**Background**

Drummers who sit low, and who play a different venue each night, need a stool that packs small, goes up in a minute and stays put while both feet work the pedals. We want a low drum throne: a round padded seat on a folding base, with adjustable height. It will be used on stages and in vans, among sweat, spilt drinks and uneven floors.

**Goals**

- Round seat, 300 to 400 mm across, with at least 70 mm of padding at its middle.
- Lowest seat height 450 mm or less, and at least 110 mm of adjustment above that, settable in steps of 10 mm or less.
- Carries a 150 kg player sitting up to 90 mm off centre in any direction, without tipping or bending anything permanently.
- The chosen height does not creep during a show.
- With the seat off, the folded base passes through a 150 mm circle.

**Constraints**

- The open base stays inside a 520 mm circle on the floor, to leave room for pedals.
- Total mass 6 kg or less.
- The seat fits the standard 22.2 mm (7/8 inch) throne post, so that players can swap seats.
- Everything a player tightens works by hand with no more than 5 N m, or with a standard drum key (5.5 mm square). No other tool is needed on stage.
- Bright parts must resist rust, and the base must not mark a stage floor.
- 5,000 thrones a year, at a factory cost of 45 euros or less each.
- The maker is a metal hardware shop that also moulds and sews. It cannot roll threads, and special tooling must pay for itself at this volume.

## Design

**What a player does to it**

150 kg is 1,471 N. At 90 mm off centre it also puts 1,471 × 0.09 = 132 N m into whatever holds the seat up. That moment, not the weight, sizes the column. The program rates the seat at 1,860 N, about a quarter above this player's weight.

On three legs the tipping line lies at half the radius of the feet, so the feet must stand more than 180 mm from the axis. The 520 mm circle caps the other end. I put the floor contacts at 212 mm: the tipping line is then at 106 mm, and the rubber toes reach about 230 mm. Three feet also stand steady on an uneven floor, where a fourth would rock.

With the player leaning over one leg, that foot carries 1,471/3 × (1 + 2 × 90/212) = 907 N.

**Choosing how it rises and how it folds**

| Question | Option | At the brief's limits | Result |
|---|---|---|---|
| Height | Pinned telescopic tube | 8 mm holes at 10 mm steps leave 2 mm between holes | Rejected |
| Height | Plain tube in a friction clamp | 5 N m on M8 gives about 3,100 N; two faces at 0.15 friction hold 940 N, under 1,471 N | Rejected |
| Height | Coarse screw | Weight rests on thread flanks; any height can be set | Chosen |
| Base | Fixed spread legs | Feet on a circle over 360 mm across cannot pass one of 150 mm | Rejected |
| Legs | One 8 mm bar each | As strong as two 4 mm straps, but in the same plane as the brace and its fork | Rejected |
| Legs | Two straps each | They straddle hub ear, brace and fork, with rivets in double shear | Chosen |

So a screw spindle stands in a centre tube. Legs hinge on a hub near the top of the tube, and braces tie them to a runner that slides on it. Raising the runner 94.7 mm draws the legs in until the feet meet.

**The spindle, the part nearest its limit**

The thread is 20 mm over crests, 17 mm at the root, with 6 mm pitch. The weakest section is the 16.9 mm neck above it: 132,400 N mm / 474 mm³ = 279 N/mm², plus 7 of direct load. Cold-drawn C45 yields at about 410. A 16 mm thread with a 13 mm root would see 614 and bend.

The post above is the standard 22.2 mm. A 5 mm cove joins it to the neck.

The nut is a collar with 30 mm of thread. After the rounded crests and roots, each turn bears on about 37 mm², so five turns carry 1,471/185 = 8 N/mm² on average. An acetal guide disc, 20.9 mm in the 21 mm tube bore, steadies the lower end. A plain tail keeps the disc 27 mm below the nut even at full height.

**Stacking the height**

At the bottom the seat bracket lands on the collar, 248 mm above the floor. Add 55 mm of bracket, 0.5 mm of cloth and 97 mm of cushion, and the seat is at 400.5 mm. At the top a steel bush on the tail meets the underside of the nut, 130 mm later.

**Stopping creep and play**

The lead angle is about 6 degrees, so a greased thread only just holds itself. A wing screw in the collar therefore pushes a brass pad onto the thread's root. The pad's 2 mm tongue lies in the groove, so it locks at any angle.

The collar slips over the tube with 0.06 mm of play. An M6 drum-key screw takes that up by pressing on the floor of a groove round the tube. At 3 N m it pushes with 3/(0.2 × 0.006) = 2,500 N, and friction at 0.15 holds 2,500 × 0.15 × (11.75 + 12.47) mm = 9 N m. That push lands on the 1.25 mm of wall left under the groove; whether it dents must be worked out before release. The groove's flank keeps the base on when the throne is carried by its seat.

**Legs, braces and tube**

The loaded foot stands 42.6 mm outside the brace rivet, which puts 38.6 N m into the two 14 × 4 mm straps there. At the rivet hole that is 38,600/248 = 156 N/mm², against 355 for S355. Just above it the straps bow apart, and the sideways bending there brings the sum to about 225 by estimate.

The brace pulls with 907 × 182.5/127 = 1,304 N, or 56 N/mm² across its 13 × 3 mm section at the hole. The unbalanced brace pull bends the tube by 890 N × 120 mm = 107 N m at the hub's lower face, 137 N/mm². Above the hub the collar puts up to the seat's full 132 N m into the tube's 24.94 mm upper end: 132,400/757 = 175 N/mm², against 355.

Braces rise 8 degrees outward, so together they lift the runner with about 300 N. Its wing screw at 4 N m presses a slit nylon liner on the tube with 2,500 N. Two faces at 0.15 friction hold 750 N.

**Making 5,000 a year for 45 euros**

Cost rules out cutting the hub, runner and bracket from solid. Each is one die casting, which leaves little but bores and holes to machine. One wing shape serves all three hand screws, and the tube starts as stock.

| Piece | Material | Process | What it asks of the shape |
|---|---|---|---|
| Hub, seat bracket | Aluminium A380 | Die cast, bored, drilled, powder coated | Draft, cored hollows |
| Clamp jaw | Aluminium A380 | Die cast | Draft |
| Runner | Zinc | Die cast, bored, drilled, chromed | Pocket and slots open along the pull |
| Wings | Zinc | Cast round a headed steel stud | Draft, a knurled head to grip (the knurl isn't in the model yet and must be added) |
| Straps, braces | Steel S355 | Stamped, tumbled, chromed | One thickness, bend radius above it |
| Curved pad | Steel S355 | Stamped, zinc plated | One shallow bend |
| Tube | Steel S355 | Sawn, top turned, reamed, chromed | Stock size, masked fits |
| Spindle | Steel C45 | Turned, thread cut, chromed | Run-out neck |
| Collar, end cap | Free-cutting steel | Turned, chromed | Lead-in chamfers |
| Pressure pad | Brass | Turned, tongue milled | Short, plain tongue |
| Guide bush | Steel S235 | Sawn from tube, zinc plated | Stock size |
| Guide disc | Acetal | Turned | Plain bore |
| Liner | PA6 | Injection moulded | Draft, even wall |
| Feet | Natural rubber | Compression moulded | Slot 0.8 mm under the straps' size |
| Board | Plywood | Routed | 15 mm stock |
| Two foam layers | Foam | Moulded | No undercuts |
| Covers | Vinyl-coated cloth; plain cloth below | Cut flat; vinyl sewn and stretched | Seam allowance |

The padding is 50 mm of firm foam under 31 mm of soft. Rivets, washers, screws, M8 nuts, tee nuts and staples are bought. The wings' studs are headed and thread-rolled outside, to our drawing.

**Putting it together**

1. Press the tube into the hub.
2. Load the curved pad and nut into the runner, snap in the liner and rivet on the braces. Slide the runner on and press in the end cap.
3. Rivet the straps to hub and braces, then push on the feet.
4. Run the collar onto the spindle, add bush, disc, washer and screw, and lower all into the tube. Fit the key screw, pressure pad and wing screws.
5. Press tee nuts into the board, glue on the foams, pull on the sewn cover and staple it. Staple on the bottom cloth.
6. Load jaw and nut into the bracket, fit its wing screw, screw the bracket to the board and clamp the seat on the post.

**Does it meet the brief?**

- Seat: met, 356 mm across, 81 mm of foam at the middle.
- Height: met, 400.5 to 530.5 mm, at any setting. Over the lowest 9 mm the seat's wing can meet the loosened height wing if that stands upright; laid level, it clears.
- 150 kg at 90 mm: tipping met, at 106 mm; strength not yet shown throughout. The spindle's 286 N/mm² is under 410, but the castings, the rivets' bending across their spacers and fatigue at the thread's 0.5 mm root radius still need sums. A strength test is still to be done.
- No creep: to be tested.
- Up in a minute, and staying put at the pedals: not shown; to be timed and tried on stage floors.
- Folded base: met, about 115 mm across the wing screws.
- Floor circle: met, about 461 mm.
- Mass: met on estimate, 4.5 to 5 kg; to be weighed.
- Post and drum key: met, 22.2 mm and 5.5 mm.
- Hand torque: designed for 4 N m; holding power to be tested.
- Rust and floor marks: plating, powder and rubber serve these; to be tested. The feet are black natural rubber, so a non-marking grade must be specified.
- Cost: not costed, nor is the payback of the dies, moulds and thread tools; both must be priced at 5,000 a year. The castings, stock tube and shared wing serve it.

Trade-offs I accept:

- A 150 kg player sitting more than about 130 mm out over a leg would bend the spindle. The 20 mm thread allows no more.
- The thread is not a standard size and is cut, so it needs its own tools.
- At full height the last half turn in the nut runs out on a cone, which raises the flank pressure to about 9 N/mm².

design.py (build123d, millimetres) builds the pieces and their assembly, and ends with product, the parts list, where each made piece names the folder of its shop programs.

FILE: design.py
"""Low drum throne: a padded seat on a threaded spindle, over a folding double-braced tripod."""
from math import acos, atan, cos, degrees, dist, pi, radians, sin, sqrt, tan

from build123d import *


# Column
TUBE_D, TUBE_Z, TUBE_L = 25.4, 38, 179.7
TUBE_WALL, TUBE_BORE = 2.3, 21  # reamed for the guide disc and the end cap
SEAT_BORE, PRESS, SLIP, SEAT_BLEND = 25, 0.04, 0.06, 3  # the bore of hub and collar; the tube is turned tight for one and free for the other
CAP_D, CAP_H, CAP_R = 28, 8, 4
CAP_PLUG, CAP_BORE, CAP_DEEP = 10, 18, 14
HUB_D, HUB_Z, HUB_H = 36, 166.5, 41.5
EAR_W, EAR_H, EAR_OUT, EAR_R, EAR_BLEND = 12, 19, 39, 10.5, 3.5
EAR_CORE_W, EAR_CORE_H = 5.5, 14.5
COLLAR_D, COLLAR_H, COLLAR_EDGE = 42, 40, 1.2
COLLAR_Z = HUB_Z + HUB_H
COLLAR_TOP = COLLAR_Z + COLLAR_H
SKIRT_D, SKIRT_H, SKIRT_EDGE, SPIGOT_H = 30, 20, 0.6, 10  # the collar's counterbore runs on in a skirt, down into the hub
HUB_SEAT_H = HUB_H - SKIRT_H - 0.5
KEY_WAY, KEY_Z, KEY_D, KEY_PITCH, KEY_L = 70, 4.5, 6, 1, 12  # the key screw clamps the collar to the tube, from the back
KEY_GROOVE_D, KEY_GROOVE_W = 23.5, 4.8  # the floor of the groove that its tip bears on
LOCK_WAY, LOCK_Z, LOCK_TILT = 134, 15, 18  # the collar's wing screw
PAD_D, PAD_BACK, PAD_SHOULDER, PAD_TONGUE, PAD_HOLE, LOCK_TAP = 6.5, 13, 10.3, 2, 6.8, 10.5

# Spindle: right-hand thread with 15 degree flanks and round crests and roots; it is cut, not rolled
THREAD_D, ROOT_D, PITCH, FLANK, GROOVE_TIP, CREST_R, ROOT_R = 20, 17, 6, 15, 3.1, 0.7, 0.5
NUT_BORE, NUT_MAJOR, NUT_TIP = 17.7, 20.2, 2.25
SPINDLE_Z, THREAD_TOP = 82, 199
NECK_D, NECK_IN, NECK_R, RELIEF = ROOT_D - 0.1, 2.7, 5, 11  # the thread runs out into a cove
SPINDLE_OUT = 150  # the lift that takes it out of the tube
POST_D, POST_TOP = 22.2, 249  # standard 7/8 in throne post
TAIL_D, TAIL_L, TAIL_CONE, END_TAP = 15.8, 39, 3, 13  # the plain tail keeps the guide disc far below the nut
DISC_D, DISC_H, DISC_BORE, DISC_EDGE, DISC_WASHER_T, DISC_SCREW_L = 20.9, 12, 12, 0.6, 3, 12
BUSH_D, BUSH_WALL, BUSH_L = 20, 2, TAIL_L - DISC_H  # a steel spacer on the tail, which meets the nut at full height
GROOVE_Z = (COLLAR_Z + LOCK_Z - SPINDLE_Z) % PITCH  # the thread's groove always passes the pressure pad

# Tripod
LEGS = (90, 210, 330)
STRAP_W, STRAP_T, STRAP_END, STRAP_CORNER, BEND_R = 14, 4, 7.5, 5, 6
BRACE_W, BRACE_T = 13, 3
RIVET_D, RIVET_HOLE, RIVET_HEAD, RIVET_ROLL = 5, 5.2, 9, 7.5
WASHER_T, SPACER_T = 1, 2
HUB_PIVOT = Vector(29.5, 0, 175)
RUNNER_PIVOT = Vector(27.5, 0, 46.5)
KNEE, BRACE_PIVOT, ANKLE, FOOT_TOP, STRAP_L = 58.5, 178.5, 204.5, 209, 242  # along the leg from the hub's rivet
THIGH_SLOPE, SHIN_SLOPE, FOOT_SLOPE = 27, 43, 60
KNEE_R, ANKLE_R = 80, 15
AT_HUB, BOW_TOP, BOW_LOW, AT_BRACE = EAR_W / 2 + WASHER_T, 14, 8.5, BRACE_T / 2 + SPACER_T  # half the gap between the straps
BOW = [(16, AT_HUB), (29.5, BOW_TOP), (74, BOW_TOP), (155.5, BOW_LOW), (166.5, AT_BRACE), (188, AT_BRACE), (199, 0)]  # bends
FOOT_T, FOOT_EDGE, SOLE_R, SOLE_X = 24, 2.2, 26, 9
FOOT_GRIP = 0.8  # the slot is this much smaller than the straps

# Runner
FOLD = 94.7  # its travel, until the feet meet
SLEEVE_D, SLEEVE_H, FLANGE_D, FLANGE_Z, FLANGE_EDGE = 34, 23.5, 37, 19, 1.2
FORK_W, FORK_OUT, FORK_ROOT, FORK_BLEND, FORK_GAP, FORK_DRAFT = 11, 35, 20, 2, BRACE_T + 0.2, 0.8
FORK_Z = RUNNER_PIVOT.Z - TUBE_Z
BOSS_WAY, BOSS_Z, BOSS_W, BOSS_OUT, BOSS_R = 30, 9.5, 20, 27.5, 2.5
POCKET_W, POCKET_H, POCKET_OUT = 13.2, 17.5, 23  # for the curved pad and the nut, open below
LINER_D, LINER_H, BARB = 27.4, 25, 0.6
LINER_GAP, LINER_FOOT_D, LINER_FOOT_H = 5, 30.4, 1.5
SLEEVE_BORE, RECESS_D = LINER_D + 0.2, LINER_FOOT_D + 0.5
SHOE_T, SHOE_H, SHOE_ARC, SHOE_LEG = 2, 15.5, 32, 2  # the curved pad

# Wing screws, M8
STUD_PITCH, NUT_H = 1.25, 6.8
STUD_D, STUD_OUT, STUD_L, STUD_WIRE, STUD_HEAD, STUD_HEAD_H = 8, 14.5, 33.5, 7.2, 9.5, 6  # the cast-in head
WING_SPAN, WING_FROM, WING_TO, WING_TIP, WING_T, WING_HUB, WING_NECK = 56, 22.5, 36.5, 9, 5.5, 14, 13

# Seat bracket
SOCKET_D, SOCKET_Z, SOCKET_H = 45, 281, 55
SOCKET_BORE, SOCKET_DEEP = 22.35, SPINDLE_Z + POST_TOP - SOCKET_Z  # takes the 7/8 in post
ARMS, BOLT_R, ARM_T, ARM_ROOT, ARM_END = (45, 135, 225, 315), 85, 6, 34, 22
RIB_T, RIB_H, RIB_OUT, RIB_END_H = 5, 24, 78, 6
CLAMP_WAY, CLAMP_Z = 35, 21.7
JOINT_WAY, JOINT_W, JOINT_FLOOR = 228, 1.5, 20.5
JOINT = [(-7.5, -1), (-7.5, 14.5), (7.5, 14.5), (7.5, 19.5)]  # the stepped seam on the socket's front; a groove
JAW_NOSE, JAW_NECK, JAW_BACK, JAW_W, JAW_Z, JAW_H = 7.4, 14, 18, 12.6, 14, 40.5
NUT_FACE, HOUSE_OUT, HOUSE_W = 26, 29, 20  # the captive nut's pocket
DRAFT = 1.5

# Cushion
SEAT_D, SEAT_H, SEAT_EDGE, VINYL = 356, 98, 13, 1
SEAM_R, SEAM_H, STITCH, FLAT_R, CROWN_R, CROWN_DROP = 173, 81, 7, 90, 145, 3
STITCHES, STITCH_L, THREAD_MARK = 200, 4, 0.3
ALLOWANCE, BAND_SEAM_WAY = 10, 45
CLOTH_D, CLOTH_T, WRAP_R = 330, 0.5, 140
BOARD_T, FIRM_H, VENT_D, VENT_R = 15, 50, 12, 110
BOLT_D, BOLT_L, BOLT_HOLE, TEE_HOLE, TEE_SEAT, TEE_T, LOCK_WASHER_T = 6, 20, 6.6, 8, 20, 1.3, 1.6
STAPLES, STAPLE_R, CLOTH_STAPLES, CLOTH_STAPLE_R, STAPLE_WIRE = 60, 152, 18, 159, 0.65  # a close row in the vinyl, an open one in the cloth
BOARD_Z = SOCKET_Z + SOCKET_H + CLOTH_T
BOARD_R = SEAT_D / 2 - VINYL

UP = (Align.CENTER, Align.CENTER, Align.MIN)
DOWN = (Align.CENTER, Align.CENTER, Align.MAX)


def radial(way, r, z):
    """A place at radius r and height z whose z axis points outward."""
    return Rot(Z=way) * Pos(r, 0, z) * Rot(Y=90)


def turned(*points):
    """The solid of revolution with this (radius, height) outline."""
    with BuildPart(mode=Mode.PRIVATE) as solid:
        with BuildSketch(Plane.XZ):
            Polygon(*points, align=None)
        revolve(axis=Axis.Z)
    return solid.part


def thread_turn(tip_r, mouth_r, tip, root_r=0, crest_r=0):
    """One turn of a thread's groove, starting on +x at z = 0."""
    mouth = tip / 2 + abs(mouth_r - tip_r) * tan(radians(FLANK))
    with BuildPart() as turn:
        with BuildSketch(Plane.XZ) as section:
            side = [(tip_r, tip / 2), (mouth_r, mouth)] + [(mouth_r, mouth + crest_r), (mouth_r + 1, mouth + crest_r)] * bool(crest_r)
            Polygon(*[(r, -z) for r, z in side], *reversed(side), align=None)
            if crest_r:
                fillet(section.vertices().group_by(Axis.X)[1].sort_by(Axis.Y)[1:3], crest_r)
                fillet(section.vertices().group_by(Axis.X)[0], root_r)
        sweep(path=Edge.make_helix(PITCH, PITCH, tip_r), is_frenet=True)
    return turn.part


# ---- Column

def tube_top():
    """The turned outline from the tube's top downward: spigot, the key screw's groove, the hub's seat and its blend."""
    spigot, seat, floor = (SEAT_BORE - SLIP) / 2, (SEAT_BORE + PRESS) / 2, KEY_GROOVE_D / 2
    key, half, flank, hub = COLLAR_Z + KEY_Z - TUBE_Z, KEY_GROOVE_W / 2, spigot - floor, HUB_Z - TUBE_Z
    return [(spigot - 0.3, TUBE_L), (spigot, TUBE_L - 0.3), (spigot, key + half + flank), (floor, key + half), (floor, key - half), (spigot, key - half - flank),
            (spigot, hub + HUB_SEAT_H), (seat, hub + HUB_SEAT_H - 1), (seat, hub), (TUBE_D / 2, hub - SEAT_BLEND)]


def make_tube():
    return turned((TUBE_BORE / 2, 0), (TUBE_BORE / 2, TUBE_L), *tube_top(), (TUBE_D / 2, 0))


def make_end_cap():
    with BuildPart() as cap:
        Cylinder(CAP_D / 2, CAP_H, align=DOWN)
        fillet(cap.edges().sort_by(Axis.Z)[0], CAP_R)
        Cylinder((TUBE_BORE + PRESS) / 2, CAP_PLUG, align=UP)
        chamfer(cap.edges().sort_by(Axis.Z)[-1], 0.6)
        with Locations((0, 0, CAP_PLUG)):
            Hole(CAP_BORE / 2, CAP_DEEP)
    return cap.part


def ear_cores():
    """The hollows in the underside of the hub's ears."""
    with BuildPart() as cores:
        with BuildSketch():
            with PolarLocations((HUB_D / 2 + EAR_OUT - 4) / 2, 3, LEGS[0]):
                SlotOverall(EAR_OUT - 4 - HUB_D / 2, EAR_CORE_W)
        extrude(amount=EAR_CORE_H, taper=2.5)
        fillet(cores.edges().group_by(Axis.Z)[-1], 1)
    return cores.part


def skirt_room():
    with BuildPart() as room:
        with BuildSketch(Plane.XY.offset(HUB_SEAT_H)):
            Circle(SKIRT_D / 2 + 0.3)
        extrude(amount=HUB_H - HUB_SEAT_H, taper=-DRAFT)
        fillet(room.edges().sort_by(Axis.Z)[0], 0.8)
    return room.part


def hub_casting():
    with BuildPart() as ear:
        with BuildSketch():
            Rectangle(EAR_OUT, EAR_W, align=(Align.MIN, Align.CENTER))
        extrude(amount=EAR_H, taper=1.2)
        fillet(ear.edges().group_by(Axis.Z)[-1].sort_by(Axis.X)[-1], EAR_R)
    with BuildPart() as hub:
        Cone(HUB_D / 2 + 0.3, HUB_D / 2 - 0.3, HUB_H, align=UP)
        with PolarLocations(0, 3, LEGS[0]):
            add(ear.part)
        fillet([e for e in hub.edges() if abs(e.center().Z - EAR_H) < 0.01 and e.geom_type != GeomType.LINE], EAR_BLEND)
        add([ear_cores(), skirt_room()], mode=Mode.SUBTRACT)
    return hub.part


def make_hub():
    with BuildPart() as hub:
        add(hub_casting())
        Hole(SEAT_BORE / 2)
        Cone(SEAT_BORE / 2 + 0.3, SEAT_BORE / 2, 1, align=UP, mode=Mode.SUBTRACT)
        with Locations(*[Rot(Z=way) * Pos(HUB_PIVOT.X, 0, HUB_PIVOT.Z - HUB_Z) * Rot(X=90) for way in LEGS]):
            Hole(RIVET_HOLE / 2, EAR_W / 2 + 1)
    return hub.part


def make_collar():  # the nut, with its wing screw on +x; its outside is diamond knurled, and drawn smooth
    groove = thread_turn(NUT_MAJOR / 2, NUT_BORE / 2 - 0.3, NUT_TIP)
    with BuildPart() as collar:
        Cylinder(COLLAR_D / 2, COLLAR_H, align=UP)
        chamfer(collar.edges().filter_by(GeomType.CIRCLE), COLLAR_EDGE)
        Cylinder(SKIRT_D / 2, SKIRT_H, align=DOWN)
        Hole(NUT_BORE / 2)
        for z in range(LOCK_Z - 3 * PITCH // 2, COLLAR_H + PITCH // 2, PITCH):
            add(Pos(Z=z) * groove, mode=Mode.SUBTRACT)
        with Locations((0, 0, SPIGOT_H)):
            Cylinder(SEAT_BORE / 2, SPIGOT_H + SKIRT_H, align=DOWN, mode=Mode.SUBTRACT)
        chamfer(collar.edges().group_by(Axis.Z)[0], SKIRT_EDGE)
        with Locations(radial(0, COLLAR_D / 2, LOCK_Z)):
            Hole(STUD_D / 2, LOCK_TAP)
            Hole(PAD_HOLE / 2, COLLAR_D / 2 - 5)
        with Locations(radial(KEY_WAY - LOCK_WAY, COLLAR_D / 2, KEY_Z)):
            Hole(KEY_D / 2, KEY_L)
    return collar.part


def make_pressure_pad():  # its tongue lies in the thread's groove and beds on the root; z = 0 is the spindle's axis
    with BuildPart() as pad:
        with Locations((0, 0, PAD_BACK)):
            Cylinder(PAD_D / 2, PAD_BACK - ROOT_D / 2 + 1, align=DOWN)
        with Locations(*[(side * (PAD_TONGUE + PAD_D) / 2, 0, PAD_SHOULDER) for side in (-1, 1)]):
            Box(PAD_D, 2 * PAD_D, PAD_SHOULDER, align=DOWN, mode=Mode.SUBTRACT)
        Cylinder(ROOT_D / 2, PAD_D, rotation=(0, 90, 0), mode=Mode.SUBTRACT)
    return pad.part


def make_guide_bush():
    with BuildPart() as bush:
        Cylinder(BUSH_D / 2, BUSH_L, align=UP)
        Hole(BUSH_D / 2 - BUSH_WALL)
    return bush.part


def cove_length():
    return sqrt(NECK_R ** 2 - (NECK_R - (POST_D - NECK_D) / 2) ** 2)


def make_spindle():
    groove = thread_turn(ROOT_D / 2, THREAD_D / 2 + 0.03, GROOVE_TIP, ROOT_R, CREST_R)
    pilot, tail, crest, neck, post = (DISC_BORE - SLIP) / 2, TAIL_D / 2, THREAD_D / 2, NECK_D / 2, POST_D / 2
    shoulder = THREAD_TOP + RELIEF
    cove = shoulder - cove_length()
    with BuildPart() as spindle:
        add(turned((0, 0), (pilot - 0.5, 0), (pilot, 0.5), (pilot, DISC_H), (tail, DISC_H), (tail, TAIL_L), (crest, TAIL_L + TAIL_CONE),
                   (crest, THREAD_TOP), (neck, THREAD_TOP + NECK_IN), (neck, cove), (0, cove)))
        with Locations(*[(0, 0, z) for z in range(round(GROOVE_Z), THREAD_TOP + PITCH, PITCH) if z > TAIL_L - 2 * PITCH]):
            add(groove, mode=Mode.SUBTRACT)
        with BuildSketch(Plane.XZ):
            with BuildLine():
                TangentArc((neck, cove), (post, shoulder), tangent=(0, 1))
                Polyline((post, shoulder), (post, POST_TOP - 1.5), (post - 1.5, POST_TOP), (0, POST_TOP), (0, cove), (neck, cove))
            make_face()
        revolve(axis=Axis.Z)
        Cylinder(BOLT_D / 2, END_TAP, align=UP, mode=Mode.SUBTRACT)
        Cylinder(2.5, END_TAP + 4, align=UP, mode=Mode.SUBTRACT)
    return spindle.part


def make_guide_disc():
    with BuildPart() as disc:
        Cylinder(DISC_D / 2, DISC_H, align=UP)
        chamfer(disc.edges().sort_by(Axis.Z)[0], DISC_EDGE)
        Hole(DISC_BORE / 2)
    return disc.part


# ---- Tripod

def along_leg(s, y=0):
    """The point s along the leg from the hub's rivet, y beside its middle plane."""
    runs = ((min(s, KNEE), THIGH_SLOPE), (min(max(s, KNEE), ANKLE) - KNEE, SHIN_SLOPE), (max(s - ANKLE, 0), FOOT_SLOPE))
    return sum((Vector(cos(radians(a)), 0, -sin(radians(a))) * run for run, a in runs), Vector(0, y, 0))


def strap_corners():
    """The corners of a strap's centre line: (distance along the leg, point, radius)."""
    bends = [(s, gap, BEND_R + STRAP_T / 2) for s, gap in BOW]
    rows = [(-STRAP_END, AT_HUB, 0), (KNEE, BOW_TOP, KNEE_R), (ANKLE, 0, ANKLE_R), (STRAP_L, 0, 0)]
    return [(s, along_leg(s, gap + STRAP_T / 2), r) for s, gap, r in sorted(rows + bends)]


def make_left_strap():
    _, points, radii = zip(*strap_corners())
    with BuildPart() as strap:
        with BuildLine() as centre:
            FilletPolyline(*points, radius=radii[1:-1])
        with BuildSketch(Plane(points[0], x_dir=(0, 1, 0), z_dir=points[1] - points[0])):
            Rectangle(STRAP_T, STRAP_W)
        sweep(path=centre.wire())
        corners = strap.edges().filter_by(Axis.Y)
        fillet(corners.sort_by_distance(points[0])[:2], STRAP_CORNER)
        fillet(corners.sort_by_distance(points[-1])[:2], 2)
        with Locations(*[Pos(along_leg(s)) * Rot(X=90) for s in (0, BRACE_PIVOT)]):
            Hole(RIVET_HOLE / 2)
    return strap.part


def make_right_strap():
    return mirror(make_left_strap(), Plane.XZ)


LEG_PIVOT = HUB_PIVOT + along_leg(BRACE_PIVOT)
BRACE_L = dist(tuple(LEG_PIVOT), tuple(RUNNER_PIVOT))
FOOT_AT = HUB_PIVOT + along_leg(FOOT_TOP)


def make_brace():
    with BuildPart() as brace:
        with BuildSketch():
            with Locations((BRACE_L / 2, 0)):
                SlotCenterToCenter(BRACE_L, BRACE_W)
            with Locations((0, 0), (BRACE_L, 0)):
                Circle(RIVET_HOLE / 2, mode=Mode.SUBTRACT)
        extrude(amount=BRACE_T / 2, both=True)
    return brace.part


def foot_slot():
    with BuildPart() as slot:
        Box(STRAP_W - FOOT_GRIP, 2 * STRAP_T - FOOT_GRIP, STRAP_L - FOOT_TOP, align=DOWN)
    return slot.part


def make_foot():
    """Upright, with the slot's mouth at the origin and the toe toward +x."""
    slope = radians(FOOT_SLOPE)
    hub = Vector(SOLE_X, (SOLE_R - FOOT_AT.Z - SOLE_X * cos(slope)) / sin(slope))  # the sole just meets the floor
    heel, sole, toe = (hub + Vector(SOLE_R, 0).rotate(Axis.Z, a) for a in (192, 240, 279))
    with BuildPart() as foot:
        with BuildSketch(Plane.XZ) as side:
            with BuildLine():
                Polyline(heel, (-11.5, 0), (10.5, 0), (18.5, -47), toe)
                ThreePointArc(toe, sole, heel)
            make_face()
            fillet([side.vertices().sort_by_distance(p)[0] for p in (heel, toe)], 6)
        extrude(amount=FOOT_T / 2, both=True)
        rims = foot.edges().group_by(Axis.Y)
        chamfer(rims[0] + rims[-1] + rims[1].sort_by(Axis.Z)[-2:], FOOT_EDGE)
        with BuildSketch(Plane.XZ.offset(FOOT_T / 2), Plane.XZ.offset(-FOOT_T / 2)):  # a sunk panel on each side
            add(side.sketch_local)
            offset(amount=-FOOT_EDGE - 1.5)
            with Locations((0, -11)):
                Rectangle(50, 20, align=(Align.CENTER, Align.MIN), mode=Mode.SUBTRACT)
        extrude(amount=0.6, both=True, mode=Mode.SUBTRACT)
        with Locations(Pos(18.4, 0, -46.2) * Rot(X=90)):  # the bead across the toe
            Cylinder(0.8, FOOT_T - 2 * FOOT_EDGE - 2)
        add(foot_slot(), mode=Mode.SUBTRACT)
    return foot.part


# ---- Runner: one die casting on a nylon liner; the wing screw's boss points along +x

FORKS = [way - BOSS_WAY for way in LEGS]


def fork_blade(height):
    """Half of a fork's slot: it is narrowest at the rivet, and opens over this height."""
    with BuildPart() as blade:
        with BuildSketch(Plane.XY.offset(FORK_Z)):
            with Locations((FORK_ROOT, 0)):
                RectangleRounded(FORK_OUT - FORK_ROOT + 5, FORK_GAP, 1, align=(Align.MIN, Align.CENTER))
        extrude(amount=height, taper=-2)
    return blade.part


def sleeve_casting():
    with BuildPart() as fork:
        with BuildSketch(Plane.XY.offset(FLANGE_Z)):
            Rectangle(FORK_OUT, FORK_W, align=(Align.MIN, Align.CENTER))
        extrude(amount=-FLANGE_Z, taper=FORK_DRAFT)
        fillet(fork.edges().group_by(Axis.Z)[-1].sort_by(Axis.X)[-1], FLANGE_Z - FORK_Z)
    with BuildPart() as pocket:
        with BuildSketch(Plane.XY.offset(POCKET_H)):
            RectangleRounded(POCKET_OUT, POCKET_W, 0.6, align=(Align.MIN, Align.CENTER))
        extrude(amount=-POCKET_H, taper=-1.4)
        fillet(pocket.edges().group_by(Axis.Z)[-1], 0.4)
    with BuildPart() as sleeve:
        Cone(SLEEVE_D / 2 - 0.3, SLEEVE_D / 2, FLANGE_Z, align=UP)
        with Locations(*[Rot(Z=way) for way in FORKS]):
            add(fork.part)
        roots = sleeve.edges().filter_by(lambda e: e.geom_type not in (GeomType.LINE, GeomType.CIRCLE) and e.length > FLANGE_Z - 1)
        fillet(roots.sort_by(Axis.X)[:4], FORK_BLEND)
        with BuildSketch(Plane.XY.offset(FLANGE_Z)):
            RectangleRounded(BOSS_OUT - 0.2, BOSS_W - 0.4, BOSS_R, align=(Align.MIN, Align.CENTER))
        extrude(amount=-FLANGE_Z, taper=FORK_DRAFT)
        with BuildSketch(Plane.XY.offset(FLANGE_Z)) as flange:  # it runs out over the boss
            with BuildLine():
                corner = Vector(BOSS_OUT, BOSS_W / 2)
                touch = Vector(FLANGE_D / 2, 0).rotate(Axis.Z, degrees(atan(corner.Y / corner.X) + acos(FLANGE_D / 2 / corner.length)))
                Polyline((BOSS_OUT, 0), corner, touch)
                RadiusArc(touch, (-FLANGE_D / 2, 0), -FLANGE_D / 2)
                mirror(about=Plane.XZ)
            make_face()
            fillet(flange.vertices().group_by(Axis.X)[-1].filter_by(lambda v: abs(v.Y) > 1), BOSS_R)
        extrude(amount=SLEEVE_H - FLANGE_Z, taper=2)
        fillet(sleeve.edges().group_by(Axis.Z)[-1], FLANGE_EDGE)
        with Locations(*[Rot(Z=way) for way in FORKS]):
            add([fork_blade(FLANGE_Z - FORK_Z), fork_blade(-FORK_Z)], mode=Mode.SUBTRACT)
        add(pocket.part, mode=Mode.SUBTRACT)
        Cone(RECESS_D / 2 + 0.1, RECESS_D / 2, LINER_FOOT_H, align=UP, mode=Mode.SUBTRACT)
    return sleeve.part

def make_sleeve():
    with BuildPart() as sleeve:
        add(sleeve_casting())
        Hole(SLEEVE_BORE / 2)
        with Locations(*[Rot(Z=way) * Pos(RUNNER_PIVOT.X, 0, FORK_Z) * Rot(X=90) for way in FORKS]):
            Cylinder(RIVET_HOLE / 2, FORK_W + 1, mode=Mode.SUBTRACT)
        with Locations(radial(0, BOSS_OUT, BOSS_Z)):
            Hole(STUD_D / 2 + 0.5, BOSS_OUT - POCKET_OUT + 1)
    return sleeve.part


def liner_cores():
    r = TUBE_D / 2
    return turned((0, 0), (r + 0.1, 0), (r, BOSS_Z), (0, BOSS_Z)), turned((0, BOSS_Z), (r, BOSS_Z), (r + 0.15, LINER_H), (0, LINER_H))


def liner_slit():
    with BuildPart() as slit:
        with BuildSketch():
            with Locations((0, LINER_D / 2)):
                Rectangle(LINER_GAP, LINER_GAP + 2)
        extrude(amount=LINER_H, taper=-0.6)
    return slit.part


def make_liner():  # a slit ring that snaps in from below; its foot lands on the end cap, and its tongue shuts the pocket
    r, foot, catch = LINER_D / 2, LINER_FOOT_D / 2, SLEEVE_H + 0.1
    with BuildPart() as liner:
        add(turned((0, 0), (foot, 0), (foot, LINER_FOOT_H), (r, LINER_FOOT_H), (r, catch), (r + BARB, catch), (r + BARB, catch + 0.3), (r - 0.1, LINER_H), (0, LINER_H)))
        with BuildSketch(Plane.YZ.offset(r - 2)):
            Rectangle(POCKET_W + 0.4, LINER_FOOT_H, align=(Align.CENTER, Align.MIN))
        extrude(amount=POCKET_OUT - r + 1.5, taper=0.6)
        add(liner_cores(), mode=Mode.SUBTRACT)
        add(liner_slit(), mode=Mode.SUBTRACT)
    return liner.part


def make_curved_pad():
    with BuildPart() as pad:
        with BuildSketch(Plane.XZ.rotated((0, 0, -SHOE_ARC / 2))):
            with Locations(((LINER_D + SHOE_T) / 2, 0)):
                Rectangle(SHOE_T, SHOE_H)
        revolve(axis=Axis.Z, revolution_arc=SHOE_ARC)
        extrude(pad.faces().sort_by(Axis.Y)[::5], amount=SHOE_LEG)
    return pad.part


# ---- Wing screws: the stud's tip is at the origin

def make_stud():
    r, wire, head, neck = STUD_D / 2, STUD_WIRE / 2, STUD_HEAD / 2, STUD_L - STUD_HEAD_H
    return turned((0, 0), (r - 0.7, 0), (r, 0.7), (r, STUD_OUT - 0.5), (wire, STUD_OUT - 0.5), (wire, neck), (head - 0.5, neck), (head, neck + 0.5),
                  (head, STUD_L - 0.5), (head - 0.5, STUD_L), (0, STUD_L))


def make_wing():
    tip, hub, middle = WING_SPAN / 2, WING_HUB / 2, (WING_FROM + WING_TO) / 2
    with BuildPart() as wing:
        with BuildSketch() as plan:  # a hump in the middle runs out into two blades
            Polygon((0, 0), (tip, 0), (tip, WING_T / 2), (11.5, WING_T / 2), (5, hub), (0, hub), align=None)
            fillet(plan.vertices().sort_by_distance((11.5, WING_T / 2))[0], 8)
            fillet(plan.vertices().sort_by_distance((5, hub))[0], 2)
            fillet(plan.vertices().sort_by_distance((tip, WING_T / 2))[0], 1.5)
            mirror(about=Plane.XZ)
            mirror(about=Plane.YZ)
        extrude(amount=WING_TO + 1)
        with BuildSketch(Plane.XZ):
            Polygon((0, WING_FROM), (5, WING_FROM), (tip - 0.1, middle - WING_TIP / 2), (tip - 0.1, middle + WING_TIP / 2), (5, WING_TO), (0, WING_TO), align=None)
            mirror(about=Plane.YZ)
        extrude(amount=hub + 1, both=True, taper=3, mode=Mode.INTERSECT)
        add(turned((0, STUD_OUT), (WING_NECK / 2 - 1, STUD_OUT + 0.3), (WING_NECK / 2, STUD_OUT + 1.2), (WING_NECK / 2, WING_FROM + 1), (0, WING_FROM + 1)))
        add(make_stud(), mode=Mode.SUBTRACT)
    return wing.part


# ---- Seat bracket: the clamp points along +x

def ring_pockets(z, depth, sectors=((48, 118), (152, 208), (242, 312))):
    """Sector-shaped hollows that keep the socket's wall thin."""
    with BuildPart() as pockets:
        with BuildSketch(Plane.XY.offset(z)):
            for start, end in sectors:
                SlotArc(Edge.make_circle((SOCKET_D + SOCKET_BORE) / 4, start_angle=start, end_angle=end), 5.6)
        extrude(amount=depth, taper=2)
    return pockets.part


def top_pockets():
    slant = (SOCKET_H - JAW_Z) * tan(radians(DRAFT))
    with BuildPart() as pockets:
        for x0, x1, w in ((JAW_NECK - 0.2, NUT_FACE - 0.4, 13.2), (9, JAW_NECK + 1, JAW_NOSE + 0.3)):
            with BuildSketch(Plane.XY.offset(SOCKET_H)):
                with Locations(((x0 + x1) / 2, 0)):
                    RectangleRounded(x1 - x0 + 2 * slant, w + 2 * slant, 1.3)
            extrude(amount=JAW_Z - SOCKET_H, taper=DRAFT)
        add(ring_pockets(SOCKET_H, -26))
    return pockets.part


def bracket_casting():
    with BuildPart() as rib:
        with BuildSketch():
            with Locations((RIB_OUT, 0)):
                SlotOverall(RIB_OUT - SOCKET_D / 2 + 3.5, RIB_T, align=(Align.MAX, Align.CENTER))
        extrude(amount=-RIB_H - ARM_T - 2, taper=DRAFT)
        split(bisect_by=Plane((SOCKET_D / 2, 0, -RIB_H - ARM_T), z_dir=(RIB_END_H - RIB_H, 0, RIB_OUT - SOCKET_D / 2)))
    with BuildPart() as bracket:
        with BuildSketch(Plane.XY.offset(SOCKET_H)):  # the plate and its four arms
            Circle(HOUSE_OUT + 5)
            for way in ARMS:
                Polygon((0, -ARM_ROOT / 2), (BOLT_R, -ARM_END / 2), (BOLT_R, ARM_END / 2), (0, ARM_ROOT / 2), align=None, rotation=way)
            with PolarLocations(BOLT_R, 4, ARMS[0]):
                Circle(ARM_END / 2)
        extrude(amount=-ARM_T, taper=3)
        Cone(SOCKET_D / 2, SOCKET_D / 2 + 0.7, SOCKET_H, align=UP)
        fillet(bracket.edges().sort_by(Axis.Z)[0], 1)
        with Locations((0, 0, SOCKET_H)), PolarLocations(0, 4, ARMS[0]):
            add(rib.part)
        with BuildSketch(Plane.XY.offset(SOCKET_H)):  # the clamp's housing
            with Locations((HOUSE_OUT + 1, 0)):
                RectangleRounded(HOUSE_W, HOUSE_W + 2, 3, align=(Align.MAX, Align.CENTER))
        extrude(amount=JAW_Z - 3 - SOCKET_H, taper=DRAFT)
        add(top_pockets(), mode=Mode.SUBTRACT)
        add(ring_pockets(0, 25), mode=Mode.SUBTRACT)
        add(ring_pockets(0, JAW_Z - 4, [(-16, 16)]), mode=Mode.SUBTRACT)
    return bracket.part


def make_seat_bracket():
    with BuildPart() as bracket:
        add(bracket_casting())
        Cylinder(SOCKET_BORE / 2, SOCKET_DEEP, align=UP, mode=Mode.SUBTRACT)
        with PolarLocations(BOLT_R, 4, ARMS[0]):
            Hole(BOLT_HOLE / 2)
        with Locations(radial(0, HOUSE_OUT, CLAMP_Z)):
            Hole(STUD_D / 2 + 0.5, 5)
        with BuildSketch(Plane.YZ.rotated((0, 0, JOINT_WAY)).offset(JOINT_FLOOR)):
            with BuildLine():
                offset(Polyline(*JOINT, mode=Mode.PRIVATE), JOINT_W / 2)
            make_face()
        extrude(amount=3, mode=Mode.SUBTRACT)
    return bracket.part


def make_jaw():
    with BuildPart() as jaw:
        with BuildSketch(Plane.YZ.offset(JAW_BACK)):
            Rectangle(JAW_W, JAW_H, align=(Align.CENTER, Align.MIN))
        extrude(amount=JAW_NECK + 0.5 - JAW_BACK, taper=3)
        with BuildSketch(Plane.YZ.offset(JAW_BACK)):
            Rectangle(JAW_NOSE, JAW_H, align=(Align.CENTER, Align.MIN))
        extrude(amount=10 - JAW_BACK, taper=3)
        fillet(jaw.edges().filter_by(lambda e: abs(e.center().X - JAW_NECK - 0.5) < 0.01 and e.length > JAW_W).sort_by(lambda e: abs(e.center().Y))[:2], 0.6)
        with Locations((-0.4, 0)):  # it bears on the post along its middle
            Hole(POST_D / 2 + 0.4)
    return jaw.part


# ---- Cushion: z = 0 is the board's underside

def cushion_section(inset):
    """Half of the cushion's section, inset under the outside of the band."""
    r = SEAT_D / 2
    with BuildSketch(Plane.XZ, mode=Mode.PRIVATE) as half:
        with BuildLine():
            FilletPolyline((0, 0), (r, 0), (r, SEAM_H - 2 * STITCH), radius=SEAT_EDGE)
            TangentArc((r, SEAM_H - 2 * STITCH), (SEAM_R, SEAM_H), tangent=(0, 1))
            flat = Line((0, SEAT_H), (FLAT_R, SEAT_H))
            crown = TangentArc(flat @ 1, (CROWN_R, SEAT_H - CROWN_DROP), tangent=(1, 0))
            TangentArc(crown @ 1, (SEAM_R, SEAM_H), tangent=crown % 1)
            mirror(about=Plane.YZ)
        make_face()
        if inset:
            offset(amount=-inset, kind=Kind.INTERSECTION)
        split(bisect_by=Plane.YZ)
    return half.sketch


def cushion(inset):
    with BuildPart() as pad:
        revolve(cushion_section(inset), Axis.Z)
    return pad.part


def layer(solid, low, high):
    with BuildPart() as part:
        add(solid)
        with Locations((0, 0, low)):
            Cylinder(SEAT_D, high - low, align=UP, mode=Mode.INTERSECT)
    return part.part


def make_top_panel():  # its seam allowance runs down inside the band
    with BuildPart() as panel:
        add(layer(cushion(VINYL), SEAM_H - ALLOWANCE, SEAT_H))
        add(cushion(2 * VINYL), mode=Mode.SUBTRACT)
    return panel.part


def make_side_band():  # a strip, sewn into a ring, that wraps under the board; its turned-in allowances are left out
    stitch_z = SEAM_H - STITCH
    stitch_r = layer(cushion(0), stitch_z, SEAM_H).bounding_box().max.X
    with BuildPart() as band:
        add(layer(cushion(0), -1, SEAM_H))
        add(cushion(VINYL), mode=Mode.SUBTRACT)
        Hole(WRAP_R)
        with Locations(radial(BAND_SEAM_WAY, SEAT_D / 2, SEAM_H / 2)):  # the seam of the strip's ends, at the back
            Box(SEAM_H, 2 * THREAD_MARK, 2 * THREAD_MARK, mode=Mode.SUBTRACT)
        with Locations((0, 0, stitch_z)), PolarLocations(stitch_r, STITCHES):  # the topstitching
            Box(2 * THREAD_MARK, STITCH_L, 2 * THREAD_MARK, mode=Mode.SUBTRACT)
    return band.part


def make_soft_foam():
    return layer(cushion(2 * VINYL), BOARD_T + FIRM_H, SEAT_H)


def make_firm_foam():
    with BuildPart() as foam:
        with Locations((0, 0, BOARD_T)):
            Cylinder(BOARD_R, FIRM_H, align=UP)
    return foam.part


def make_board():
    with BuildPart() as board:
        with Locations((0, 0, VINYL)):
            Cylinder(BOARD_R, BOARD_T - VINYL, align=UP)
        fillet(board.edges().sort_by(Axis.Z)[0], SEAT_EDGE - VINYL)
        Cylinder(WRAP_R - 1, VINYL, align=UP)  # the vinyl's edge lies in the rebate round this
        with Locations((0, 0, BOARD_T)):
            with PolarLocations(BOLT_R, 4, ARMS[0]):
                CounterBoreHole(TEE_HOLE / 2, TEE_SEAT / 2, TEE_T)
            with PolarLocations(VENT_R, 4):
                Hole(VENT_D / 2)
    return board.part


def make_bottom_cover():
    with BuildPart() as cover:
        with BuildSketch():
            Circle(CLOTH_D / 2)
            with PolarLocations(BOLT_R, 4, ARMS[0]):
                Circle(TEE_HOLE / 2, mode=Mode.SUBTRACT)
        extrude(amount=-CLOTH_T)
    return cover.part


# ---- Bought parts

def make_rivet(grip):
    """Semi-tubular rivet, drawn with its end rolled over."""
    r, bore = RIVET_D / 2, 1.75
    with BuildPart() as rivet:
        with BuildSketch(Plane.XZ):
            with BuildLine():
                TangentArc((0, 1.5), (RIVET_HEAD / 2, 0.4), tangent=(1, 0))
                Polyline((RIVET_HEAD / 2, 0.4), (RIVET_HEAD / 2, 0), (r, 0), (r, -grip), (RIVET_ROLL / 2, -grip))
                SagittaArc((RIVET_ROLL / 2, -grip), (bore, -grip), 0.9)
                Polyline((bore, -grip), (bore, 1 - grip), (0, 2 - grip), (0, 1.5))
            make_face()
        revolve(axis=Axis.Z)
    return rivet.part


def make_washer(bore, outside, t):
    return turned((bore / 2, 0), (outside / 2, 0), (outside / 2, t), (bore / 2, t))


def make_button_screw(length):
    with BuildPart() as screw:
        add(turned((0, -length), (2.4, -length), (3, 0.6 - length), (3, 0), (5.25, 0), (5.25, 0.5), (4.2, 2), (2.1, 3.3), (0, 3.3)))
        with BuildSketch(Plane.XY.offset(3.3)):
            RegularPolygon(2, 6, major_radius=False)
        extrude(amount=-2.1, mode=Mode.SUBTRACT)
    return screw.part


def make_key_screw():
    """Its 5.5 mm square takes a standard drum key."""
    with BuildPart() as screw:
        add(turned((0, -KEY_L), (KEY_D / 2 - 0.7, -KEY_L), (KEY_D / 2, 0.7 - KEY_L), (KEY_D / 2, 0), (5, 0), (5, 1.8), (0, 1.8)))
        Box(5.5, 5.5, 8.3, align=UP)
    return screw.part


def make_nut():
    with BuildPart() as nut:
        with BuildSketch():
            RegularPolygon(6.5, 6, major_radius=False)
        extrude(amount=NUT_H)
        add(turned((STUD_D / 2, 0), (6.5, 0), (8, 1.2), (8, NUT_H - 1.2), (6.5, NUT_H), (STUD_D / 2, NUT_H)), mode=Mode.INTERSECT)
    return nut.part


def make_tee_nut():
    with BuildPart() as prong:
        with BuildSketch(Plane.XZ):
            Polygon((5.5, 0), (8.7, -6), (9.2, 0), align=None)
        extrude(amount=TEE_T)
    with BuildPart() as nut:
        add(turned((3, TEE_T - 12), (3.85, TEE_T - 12), (3.85, 0), (9.5, 0), (9.5, TEE_T), (3, TEE_T)))
        with PolarLocations(0, 4):
            add(prong.part)
    return nut.part


def make_staple():
    crown, leg, wire = 12.8, 8, STAPLE_WIRE
    with BuildPart() as staple:
        with Locations((0, 0, wire)):
            Box(crown, 0.95, leg, align=DOWN)
        Box(crown - 2 * wire, 1, leg, align=DOWN, mode=Mode.SUBTRACT)
    return staple.part


if __name__ == "__main__":
    legs = [Rot(Z=way) for way in LEGS]
    runner = Rot(Z=BOSS_WAY) * Pos(Z=TUBE_Z)
    spindle = Rot(Z=LOCK_WAY) * Pos(Z=SPINDLE_Z)
    clamp = Rot(Z=CLAMP_WAY) * Pos(Z=SOCKET_Z)
    seat = Rot(Z=CLAMP_WAY) * Pos(Z=BOARD_Z)
    bolts = [seat * Rot(Z=way) * Pos(BOLT_R) for way in ARMS]
    brace_line = Plane(RUNNER_PIVOT, x_dir=LEG_PIVOT - RUNNER_PIVOT, z_dir=(0, -1, 0)).location
    lock_at = radial(LOCK_WAY, PAD_BACK, COLLAR_Z + LOCK_Z) * Rot(Z=90 - LOCK_TILT)
    base_at = radial(BOSS_WAY, LINER_D / 2 + SHOE_T, TUBE_Z + BOSS_Z) * Rot(Z=90)
    seat_at = radial(CLAMP_WAY, JAW_BACK, SOCKET_Z + CLAMP_Z)
    key_at = radial(KEY_WAY, KEY_GROOVE_D / 2 + KEY_L, COLLAR_Z + KEY_Z)
    lead = degrees(atan(PITCH / pi / ROOT_D))
    hub_grip, leg_grip, band_grip = 2 * (AT_HUB + STRAP_T), 2 * (AT_BRACE + STRAP_T), FORK_W - 0.2

    def on_pivots(point, *offsets):
        return [leg * Pos(point + Vector(0, y, 0)) * Rot(X=-90) for leg in legs for y in offsets]

    left, right, brace, foot, nut = make_left_strap(), make_right_strap(), make_brace(), make_foot(), make_nut()
    wing, stud, staple, tee_nut = make_wing(), make_stud(), make_staple(), make_tee_nut()
    washer, spacer = make_washer(5.3, 10, WASHER_T), make_washer(5.3, 10, SPACER_T)

    assembly = Compound(children=[
        Pos(Z=HUB_Z) * make_hub(),  # Hub-1
        Pos(Z=TUBE_Z) * make_tube(),  # Tube-1
        Pos(Z=TUBE_Z) * make_end_cap(),  # End cap-1
        Rot(Z=LOCK_WAY) * Pos(Z=COLLAR_Z) * make_collar(),  # Collar-1
        key_at * make_key_screw(),  # Key screw-1
        radial(LOCK_WAY, 0, COLLAR_Z + LOCK_Z) * Rot(Z=lead) * make_pressure_pad(),  # Pressure pad-1
        spindle * make_spindle(),  # Spindle-1
        spindle * Pos(Z=DISC_H) * make_guide_bush(),  # Guide bush-1
        spindle * make_guide_disc(),  # Guide disc-1
        spindle * Pos(Z=-DISC_WASHER_T) * make_washer(6.4, 17, DISC_WASHER_T),  # Disc washer-1
        spindle * Pos(Z=-DISC_WASHER_T) * Rot(X=180) * make_button_screw(DISC_SCREW_L),  # Disc screw-1
        *[leg * Pos(HUB_PIVOT) * left for leg in legs],  # Left strap
        *[leg * Pos(HUB_PIVOT) * right for leg in legs],  # Right strap
        *[leg * brace_line * brace for leg in legs],  # Brace
        *[leg * Pos(FOOT_AT) * Rot(Y=FOOT_SLOPE - 90) * foot for leg in legs],  # Foot
        *[at * make_rivet(hub_grip) for at in on_pivots(HUB_PIVOT, hub_grip / 2)],  # Hub rivet
        *[at * make_rivet(leg_grip) for at in on_pivots(LEG_PIVOT, leg_grip / 2)],  # Leg rivet
        *[at * make_rivet(band_grip) for at in on_pivots(RUNNER_PIVOT, band_grip / 2)],  # Band rivet
        *[at * washer for at in on_pivots(HUB_PIVOT, -AT_HUB, EAR_W / 2)],  # Washer
        *[at * spacer for at in on_pivots(LEG_PIVOT, -AT_BRACE, BRACE_T / 2)],  # Spacer
        runner * make_sleeve(),  # Sleeve-1
        runner * make_liner(),  # Liner-1
        runner * Pos(Z=BOSS_Z) * make_curved_pad(),  # Curved pad-1
        *[at * stud for at in (lock_at, base_at, seat_at)],  # Stud
        *[at * wing for at in (lock_at, base_at)],  # Wing
        seat_at * wing,  # Black wing-1
        clamp * make_seat_bracket(),  # Seat bracket-1
        clamp * Pos(Z=JAW_Z) * make_jaw(),  # Jaw-1
        radial(CLAMP_WAY, NUT_FACE - 7.1, SOCKET_Z + CLAMP_Z) * nut,  # Clamp nut-1
        runner * radial(0, POCKET_OUT - NUT_H, BOSS_Z) * nut,  # Clamp nut-2
        seat * make_board(),  # Board-1
        seat * make_firm_foam(),  # Firm foam-1
        seat * make_soft_foam(),  # Soft foam-1
        seat * make_top_panel(),  # Top panel-1
        seat * make_side_band(),  # Side band-1
        seat * make_bottom_cover(),  # Bottom cover-1
        *[at * Pos(Z=BOARD_T - TEE_T) * tee_nut for at in bolts],  # Tee nut
        *[at * Pos(Z=-CLOTH_T - ARM_T - LOCK_WASHER_T) * make_washer(6.5, 11.8, LOCK_WASHER_T) for at in bolts],  # Lock washer
        *[at * Pos(Z=-CLOTH_T - ARM_T - LOCK_WASHER_T) * Rot(X=180) * make_button_screw(BOLT_L) for at in bolts],  # Bracket screw
        *[seat * at * Pos(Z=STAPLE_WIRE) * Rot(180, 0, 90) * staple for at in PolarLocations(STAPLE_R, STAPLES)],  # Staple
        *[seat * at * Pos(Z=-CLOTH_T) * Rot(180, 0, 90) * staple for at in PolarLocations(CLOTH_STAPLE_R, CLOTH_STAPLES)],  # Staple
    ])

    def copies(piece, *numbers):
        return [f"{piece}-{n}" for n in numbers]

    def made(folder, material, finish, **more):
        return {"folder": folder, "material": material, "finish": finish, **more}

    def bought(name, finish="chrome", material="mild steel", **more):
        return {"bought": name, "finish": finish, "material": material, **more}

    def thread(male, d, pitch, start, end):
        return {"male": male, "d": d, "pitch": pitch, "from": list(start), "to": list(end)}

    def way(azimuth, up=0):
        return [cos(radians(azimuth)), sin(radians(azimuth)), up]

    def put(names, direction, travel, **more):
        return {"put": names if isinstance(names, list) else [names], "from": direction, "travel": travel, **more}

    def hand_screw(name, on, at, azimuth, pitch=STUD_PITCH, length=STUD_OUT):
        return {"name": name, "type": "screw", "on": on, "moves": name, "at": at.position, "axis": way(azimuth), "pitch": pitch,
                "range": [0, 360 * length / pitch], "comes_out": True}

    def tapped(d, pitch, azimuth, z, depth):
        return thread(False, d, pitch, radial(azimuth, COLLAR_D / 2 - depth, z).position, radial(azimuth, COLLAR_D / 2, z).position)

    ABOVE, BELOW, STEEL = [0, 0, 1], [0, 0, -1], "structural steel S355"
    TURNING = "free-cutting steel 11SMnPb30"
    four, staples = range(1, 5), copies("Staple", *range(1, STAPLES + CLOTH_STAPLES + 1))
    tripod = [(n, a, way(a + 90), way(a - 90)) for n, a in enumerate(LEGS, 1)]
    lowest, highest = COLLAR_TOP - SOCKET_Z, COLLAR_Z + SPIGOT_H - SPINDLE_Z - TAIL_L
    wings = [(1, "height lock", "Wing-1", LOCK_WAY), (2, "leg lock", "Wing-2", BOSS_WAY), (3, "seat lock", "Black wing-1", CLAMP_WAY)]

    product = {
        "name": "Low drum throne",
        "yearly": 5000,
        "pieces": {
            "Hub": made("hub", "aluminium A380", "black paint"),
            "Tube": made("tube", STEEL, "chrome"),
            "End cap": made("end_cap", TURNING, "chrome"),
            "Collar": made("collar", TURNING, "chrome", threads=[tapped(STUD_D, STUD_PITCH, 0, LOCK_Z, LOCK_TAP), tapped(KEY_D, KEY_PITCH, KEY_WAY - LOCK_WAY, KEY_Z, (COLLAR_D - SEAT_BORE) / 2)]),
            "Pressure pad": made("pressure_pad", "brass C360", "brass"),
            "Guide bush": made("guide_bush", "mild steel S235", "zinc steel"),
            "Spindle": made("spindle", "steel C45", "chrome"),
            "Guide disc": made("guide_disc", "acetal (POM)", "white plastic"),
            "Left strap": made("left_strap", STEEL, "chrome"),
            "Right strap": made("right_strap", STEEL, "chrome"),
            "Brace": made("brace", STEEL, "chrome"),
            "Foot": made("foot", "rubber NR", "black rubber"),
            "Sleeve": made("sleeve", "zinc", "chrome"),
            "Liner": made("liner", "PA6", "grey plastic", flexible=True),

            "Curved pad": made("curved_pad", STEEL, "zinc steel"),
            "Stud": made("stud", "cold-heading steel C10C", "zinc steel", threads=[thread(True, STUD_D, STUD_PITCH, (0, 0, 0), (0, 0, STUD_OUT - 0.5))]),
            "Wing": made("wing", "zinc", "chrome"),
            "Black wing": made("black_wing", "zinc", "black paint"),
            "Seat bracket": made("seat_bracket", "aluminium A380", "black paint"),
            "Jaw": made("jaw", "aluminium A380", "aluminium"),
            "Board": made("board", "plywood", "plywood"),
            "Firm foam": made("firm_foam", "foam", "grey foam"),
            "Soft foam": made("soft_foam", "foam", "white foam"),
            "Top panel": made("top_panel", "fabric", "#1b1b1d plastic"),  # vinyl-coated cloth: a flat disc, sewn to the band and stretched over the foam
            "Side band": made("side_band", "fabric", "#1b1b1d plastic"),  # a flat strip of the same
            "Bottom cover": made("bottom_cover", "fabric", "black fabric"),
            "Hub rivet": bought("semi-tubular rivet 5 x 25, oval head, steel", set=True),
            "Leg rivet": bought("semi-tubular rivet 5 x 18, oval head, steel", set=True),
            "Band rivet": bought("semi-tubular rivet 5 x 14, oval head, steel", set=True),
            "Washer": bought("plastic washer M5, 5.3 x 10 x 1, nylon", "white nylon", "pa66"),
            "Spacer": bought("plastic spacer M5, 5.3 x 10 x 2, nylon", "white nylon", "pa66"),
            "Key screw": bought("drum key tension screw M6 x 12, square 5.5, steel, chrome", threads=[thread(True, KEY_D, KEY_PITCH, (0, 0, 0), (0, 0, -KEY_L))]),
            "Disc washer": bought("heavy washer M6, DIN 7349, 6.4 x 17 x 3", "zinc steel"),
            "Disc screw": bought("button head screw M6 x 12, ISO 7380, with locking patch", "blackened steel", threads=[thread(True, BOLT_D, 1, (0, 0, 0), (0, 0, -DISC_SCREW_L))]),
            "Clamp nut": {"bought": "ISO4032 M8"},
            "Bracket screw": {"bought": "ISO7380 M6x20"},
            "Lock washer": bought("spring lock washer M6, DIN 127 B, 6.5 x 11.8 x 1.6", "zinc steel"),  # drawn flat, without its split
            "Tee nut": bought("tee nut M6 x 12, four prongs, steel", "zinc steel", grams=4.4, threads=[thread(False, BOLT_D, 1, (0, 0, TEE_T - 12), (0, 0, TEE_T))]),
            "Staple": bought("staple 80/8, crown 12.8 x leg 8, upholstery", "zinc steel"),
        },
        "bodies": {
            "column": ["Hub-1", "Tube-1"],
            "runner": ["Sleeve-1", "Liner-1", "Curved pad-1", "Clamp nut-2", *copies("Band rivet", 1, 2, 3)],
            **{f"leg {n}": [f"{piece}-{n}" for piece in ("Left strap", "Right strap", "Foot", "Leg rivet")] + copies("Spacer", 2 * n - 1, 2 * n) for n, *_ in tripod},
            **{f"brace {n}": [f"Brace-{n}"] for n, *_ in tripod},
            "nut": ["Collar-1", "Pressure pad-1"],
            "key": ["Key screw-1"],
            "spindle": ["Spindle-1", "Guide bush-1", "Guide disc-1", "Disc washer-1", "Disc screw-1"],
            "seat": ["Seat bracket-1", "Jaw-1", "Clamp nut-1", "Board-1", "Firm foam-1", "Soft foam-1", "Top panel-1", "Side band-1", "Bottom cover-1",
                     *copies("Tee nut", *four), *copies("Lock washer", *four), *copies("Bracket screw", *four), *staples],
            "height lock": ["Stud-1", "Wing-1"],
            "leg lock": ["Stud-2", "Wing-2"],
            "seat lock": ["Stud-3", "Black wing-1"],
        },
        "joins": [
            ["Tube-1", "Hub-1", "press"], ["End cap-1", "Tube-1", "press"], ["Liner-1", "Sleeve-1", "snap"],
            ["Wing-1", "Stud-1", "overmould"], ["Wing-2", "Stud-2", "overmould"], ["Black wing-1", "Stud-3", "overmould"],
            *[[f"Foot-{n}", f"{side} strap-{n}", "press"] for n, *_ in tripod for side in ("Left", "Right")],
            ["Firm foam-1", "Board-1", "glue"], ["Soft foam-1", "Firm foam-1", "glue"], ["Top panel-1", "Side band-1", "sew"],
        ],
        "joints": [
            {"name": "spindle out", "type": "turn-slide", "on": "column", "moves": "nut", "at": [0, 0, COLLAR_Z], "axis": ABOVE, "range": [0, SPINDLE_OUT],
             "comes_out": True, "after": {"key": 720}, "holds_by": "hand"},  # seated, it is clamped by the key screw at any angle
            hand_screw("key", "nut", key_at, KEY_WAY, KEY_PITCH, KEY_L),
            hand_screw("height lock", "nut", lock_at, LOCK_WAY),
            {"name": "height", "type": "screw", "on": "nut", "moves": "spindle", "at": [0, 0, COLLAR_TOP], "axis": ABOVE, "pitch": PITCH,
             "range": [360 * lowest / PITCH, 360 * highest / PITCH], "after": {"height lock": 360}, "holds_by": ["Pressure pad-1", "Spindle-1"]},
            {"name": "seat off", "type": "slide", "on": "spindle", "moves": "seat", "at": [0, 0, SOCKET_Z], "axis": ABOVE, "range": [0, SOCKET_DEEP + 10],
             "comes_out": True, "after": {"seat lock": 360}, "holds_by": ["Jaw-1", "Spindle-1"]},  # once free it can turn as well
            hand_screw("seat lock", "seat", seat_at, CLAMP_WAY),
            {"name": "fold", "type": "slide", "on": "column", "moves": "runner", "at": [0, 0, RUNNER_PIVOT.Z], "axis": ABOVE, "range": [0, FOLD],
             "lifted": True, "after": {"leg lock": 450}, "holds_by": ["Liner-1", "Tube-1"]},
            hand_screw("leg lock", "runner", base_at, BOSS_WAY),
            *[{"name": f"leg {n}", "type": "hinge", "on": "column", "moves": f"leg {n}", "at": HUB_PIVOT.rotate(Axis.Z, a), "axis": side} for n, a, side, _ in tripod],
            *[{"name": f"brace {n}", "type": "hinge", "on": "runner", "moves": f"brace {n}", "at": RUNNER_PIVOT.rotate(Axis.Z, a), "axis": side} for n, a, side, _ in tripod],
        ],
        "loops": [{"between": [f"brace {n}", f"leg {n}"], "at": LEG_PIVOT.rotate(Axis.Z, a), "axis": side} for n, a, side, _ in tripod],
        "stops": [
            {"joint": "spindle out.slide", "at": 0, "between": ["Collar-1", "Hub-1"]},
            {"joint": "key", "at": 0, "between": ["Key screw-1", "Tube-1"]},
            {"joint": "height", "at": 360 * lowest / PITCH, "between": ["Seat bracket-1", "Collar-1"]},
            {"joint": "height", "at": 360 * highest / PITCH, "between": ["Guide bush-1", "Collar-1"]},
            {"joint": "seat off", "at": 0, "between": ["Seat bracket-1", "Spindle-1"]},
            {"joint": "fold", "at": 0, "between": ["Liner-1", "End cap-1"]},
            {"joint": "fold", "at": FOLD, "between": ["Foot-1", "Foot-2"]},
        ],
        "order": [
            {"put": ["Hub-1"]}, put("Tube-1", BELOW, 55),
            {"group": "runner", "steps": [
                {"put": ["Sleeve-1"]}, put(["Curved pad-1", "Clamp nut-2"], BELOW, 20), put("Liner-1", BELOW, 30),
                *[step for n, a, left, _ in tripod for step in (put(f"Brace-{n}", way(a), 20), put(f"Band rivet-{n}", left, 14))]]},
            put("@runner", BELOW, 30), put("End cap-1", BELOW, 15),
            *[step for n, a, left, right in tripod for step in (
                put([f"Washer-{2 * n - 1}", f"Spacer-{2 * n - 1}"], right, 5), put(f"Right strap-{n}", right, 8),
                put([f"Washer-{2 * n}", f"Spacer-{2 * n}"], left, 5), put(f"Left strap-{n}", left, 8),
                put([f"Hub rivet-{n}", f"Leg rivet-{n}"], left, 22), put(f"Foot-{n}", way(a, -tan(radians(FOOT_SLOPE))), 36))],
            {"group": "spindle", "steps": [
                {"put": ["Spindle-1"]}, put("Collar-1", BELOW, 174, lead=PITCH, at=[0, 0, 0]), put("Guide bush-1", BELOW, 42),
                put("Guide disc-1", BELOW, 15), put("Disc washer-1", BELOW, 5), put("Disc screw-1", BELOW, 15)]},
            put("@spindle", ABOVE, SPINDLE_OUT), put("Key screw-1", way(KEY_WAY), 12), put("Pressure pad-1", way(LOCK_WAY), 15),
            *[{"group": name, "steps": [{"put": [f"Stud-{n}"]}, put(head, way(a), 20)]} for n, name, head, a in wings],  # each wing is cast on
            put("@height lock", way(LOCK_WAY), 12), put("@leg lock", way(BOSS_WAY), 14),
            {"group": "cover", "steps": [{"put": ["Side band-1"]}, put("Top panel-1", ABOVE, 20)]},
            {"group": "bracket", "steps": [{"put": ["Seat bracket-1"]}, put(["Jaw-1", "Clamp nut-1"], ABOVE, 42), put("@seat lock", way(CLAMP_WAY), 14)]},
            {"group": "seat", "steps": [
                {"put": ["Board-1"]}, put(copies("Tee nut", *four), ABOVE, 14), put("Firm foam-1", ABOVE, 10), put("Soft foam-1", ABOVE, 10),
                put("@cover", ABOVE, 100), put(staples[:STAPLES], BELOW, 10), put("Bottom cover-1", BELOW, 10), put(staples[STAPLES:], BELOW, 10),
                put("@bracket", BELOW, 10), put(copies("Lock washer", *four), BELOW, 5), put(copies("Bracket screw", *four), BELOW, 22)]},
            put("@seat", ABOVE, 50),
        ],
        "show": [
            {"move": {"height lock": 360}, "seconds": 0.6},
            {"move": {"height": 3240}, "seconds": 2.2},
            {"move": {"height lock": 0, "leg lock": 450}, "seconds": 0.7},
            {"move": {"fold": FOLD}, "seconds": 1.4},
            {"move": {"fold": 0}, "seconds": 1.2},
            {"move": {"leg lock": 0}, "seconds": 0.4},
        ],
        "carries": [{"on": ["Top panel-1"], "newtons": 1860}],
        "spec": {"size": [None, None, 440], "grams": 4500, "loads": [{"joint": name, "newton_metres": 4} for _, name, *_ in wings] + [{"joint": "key", "newton_metres": 3}]},
    }
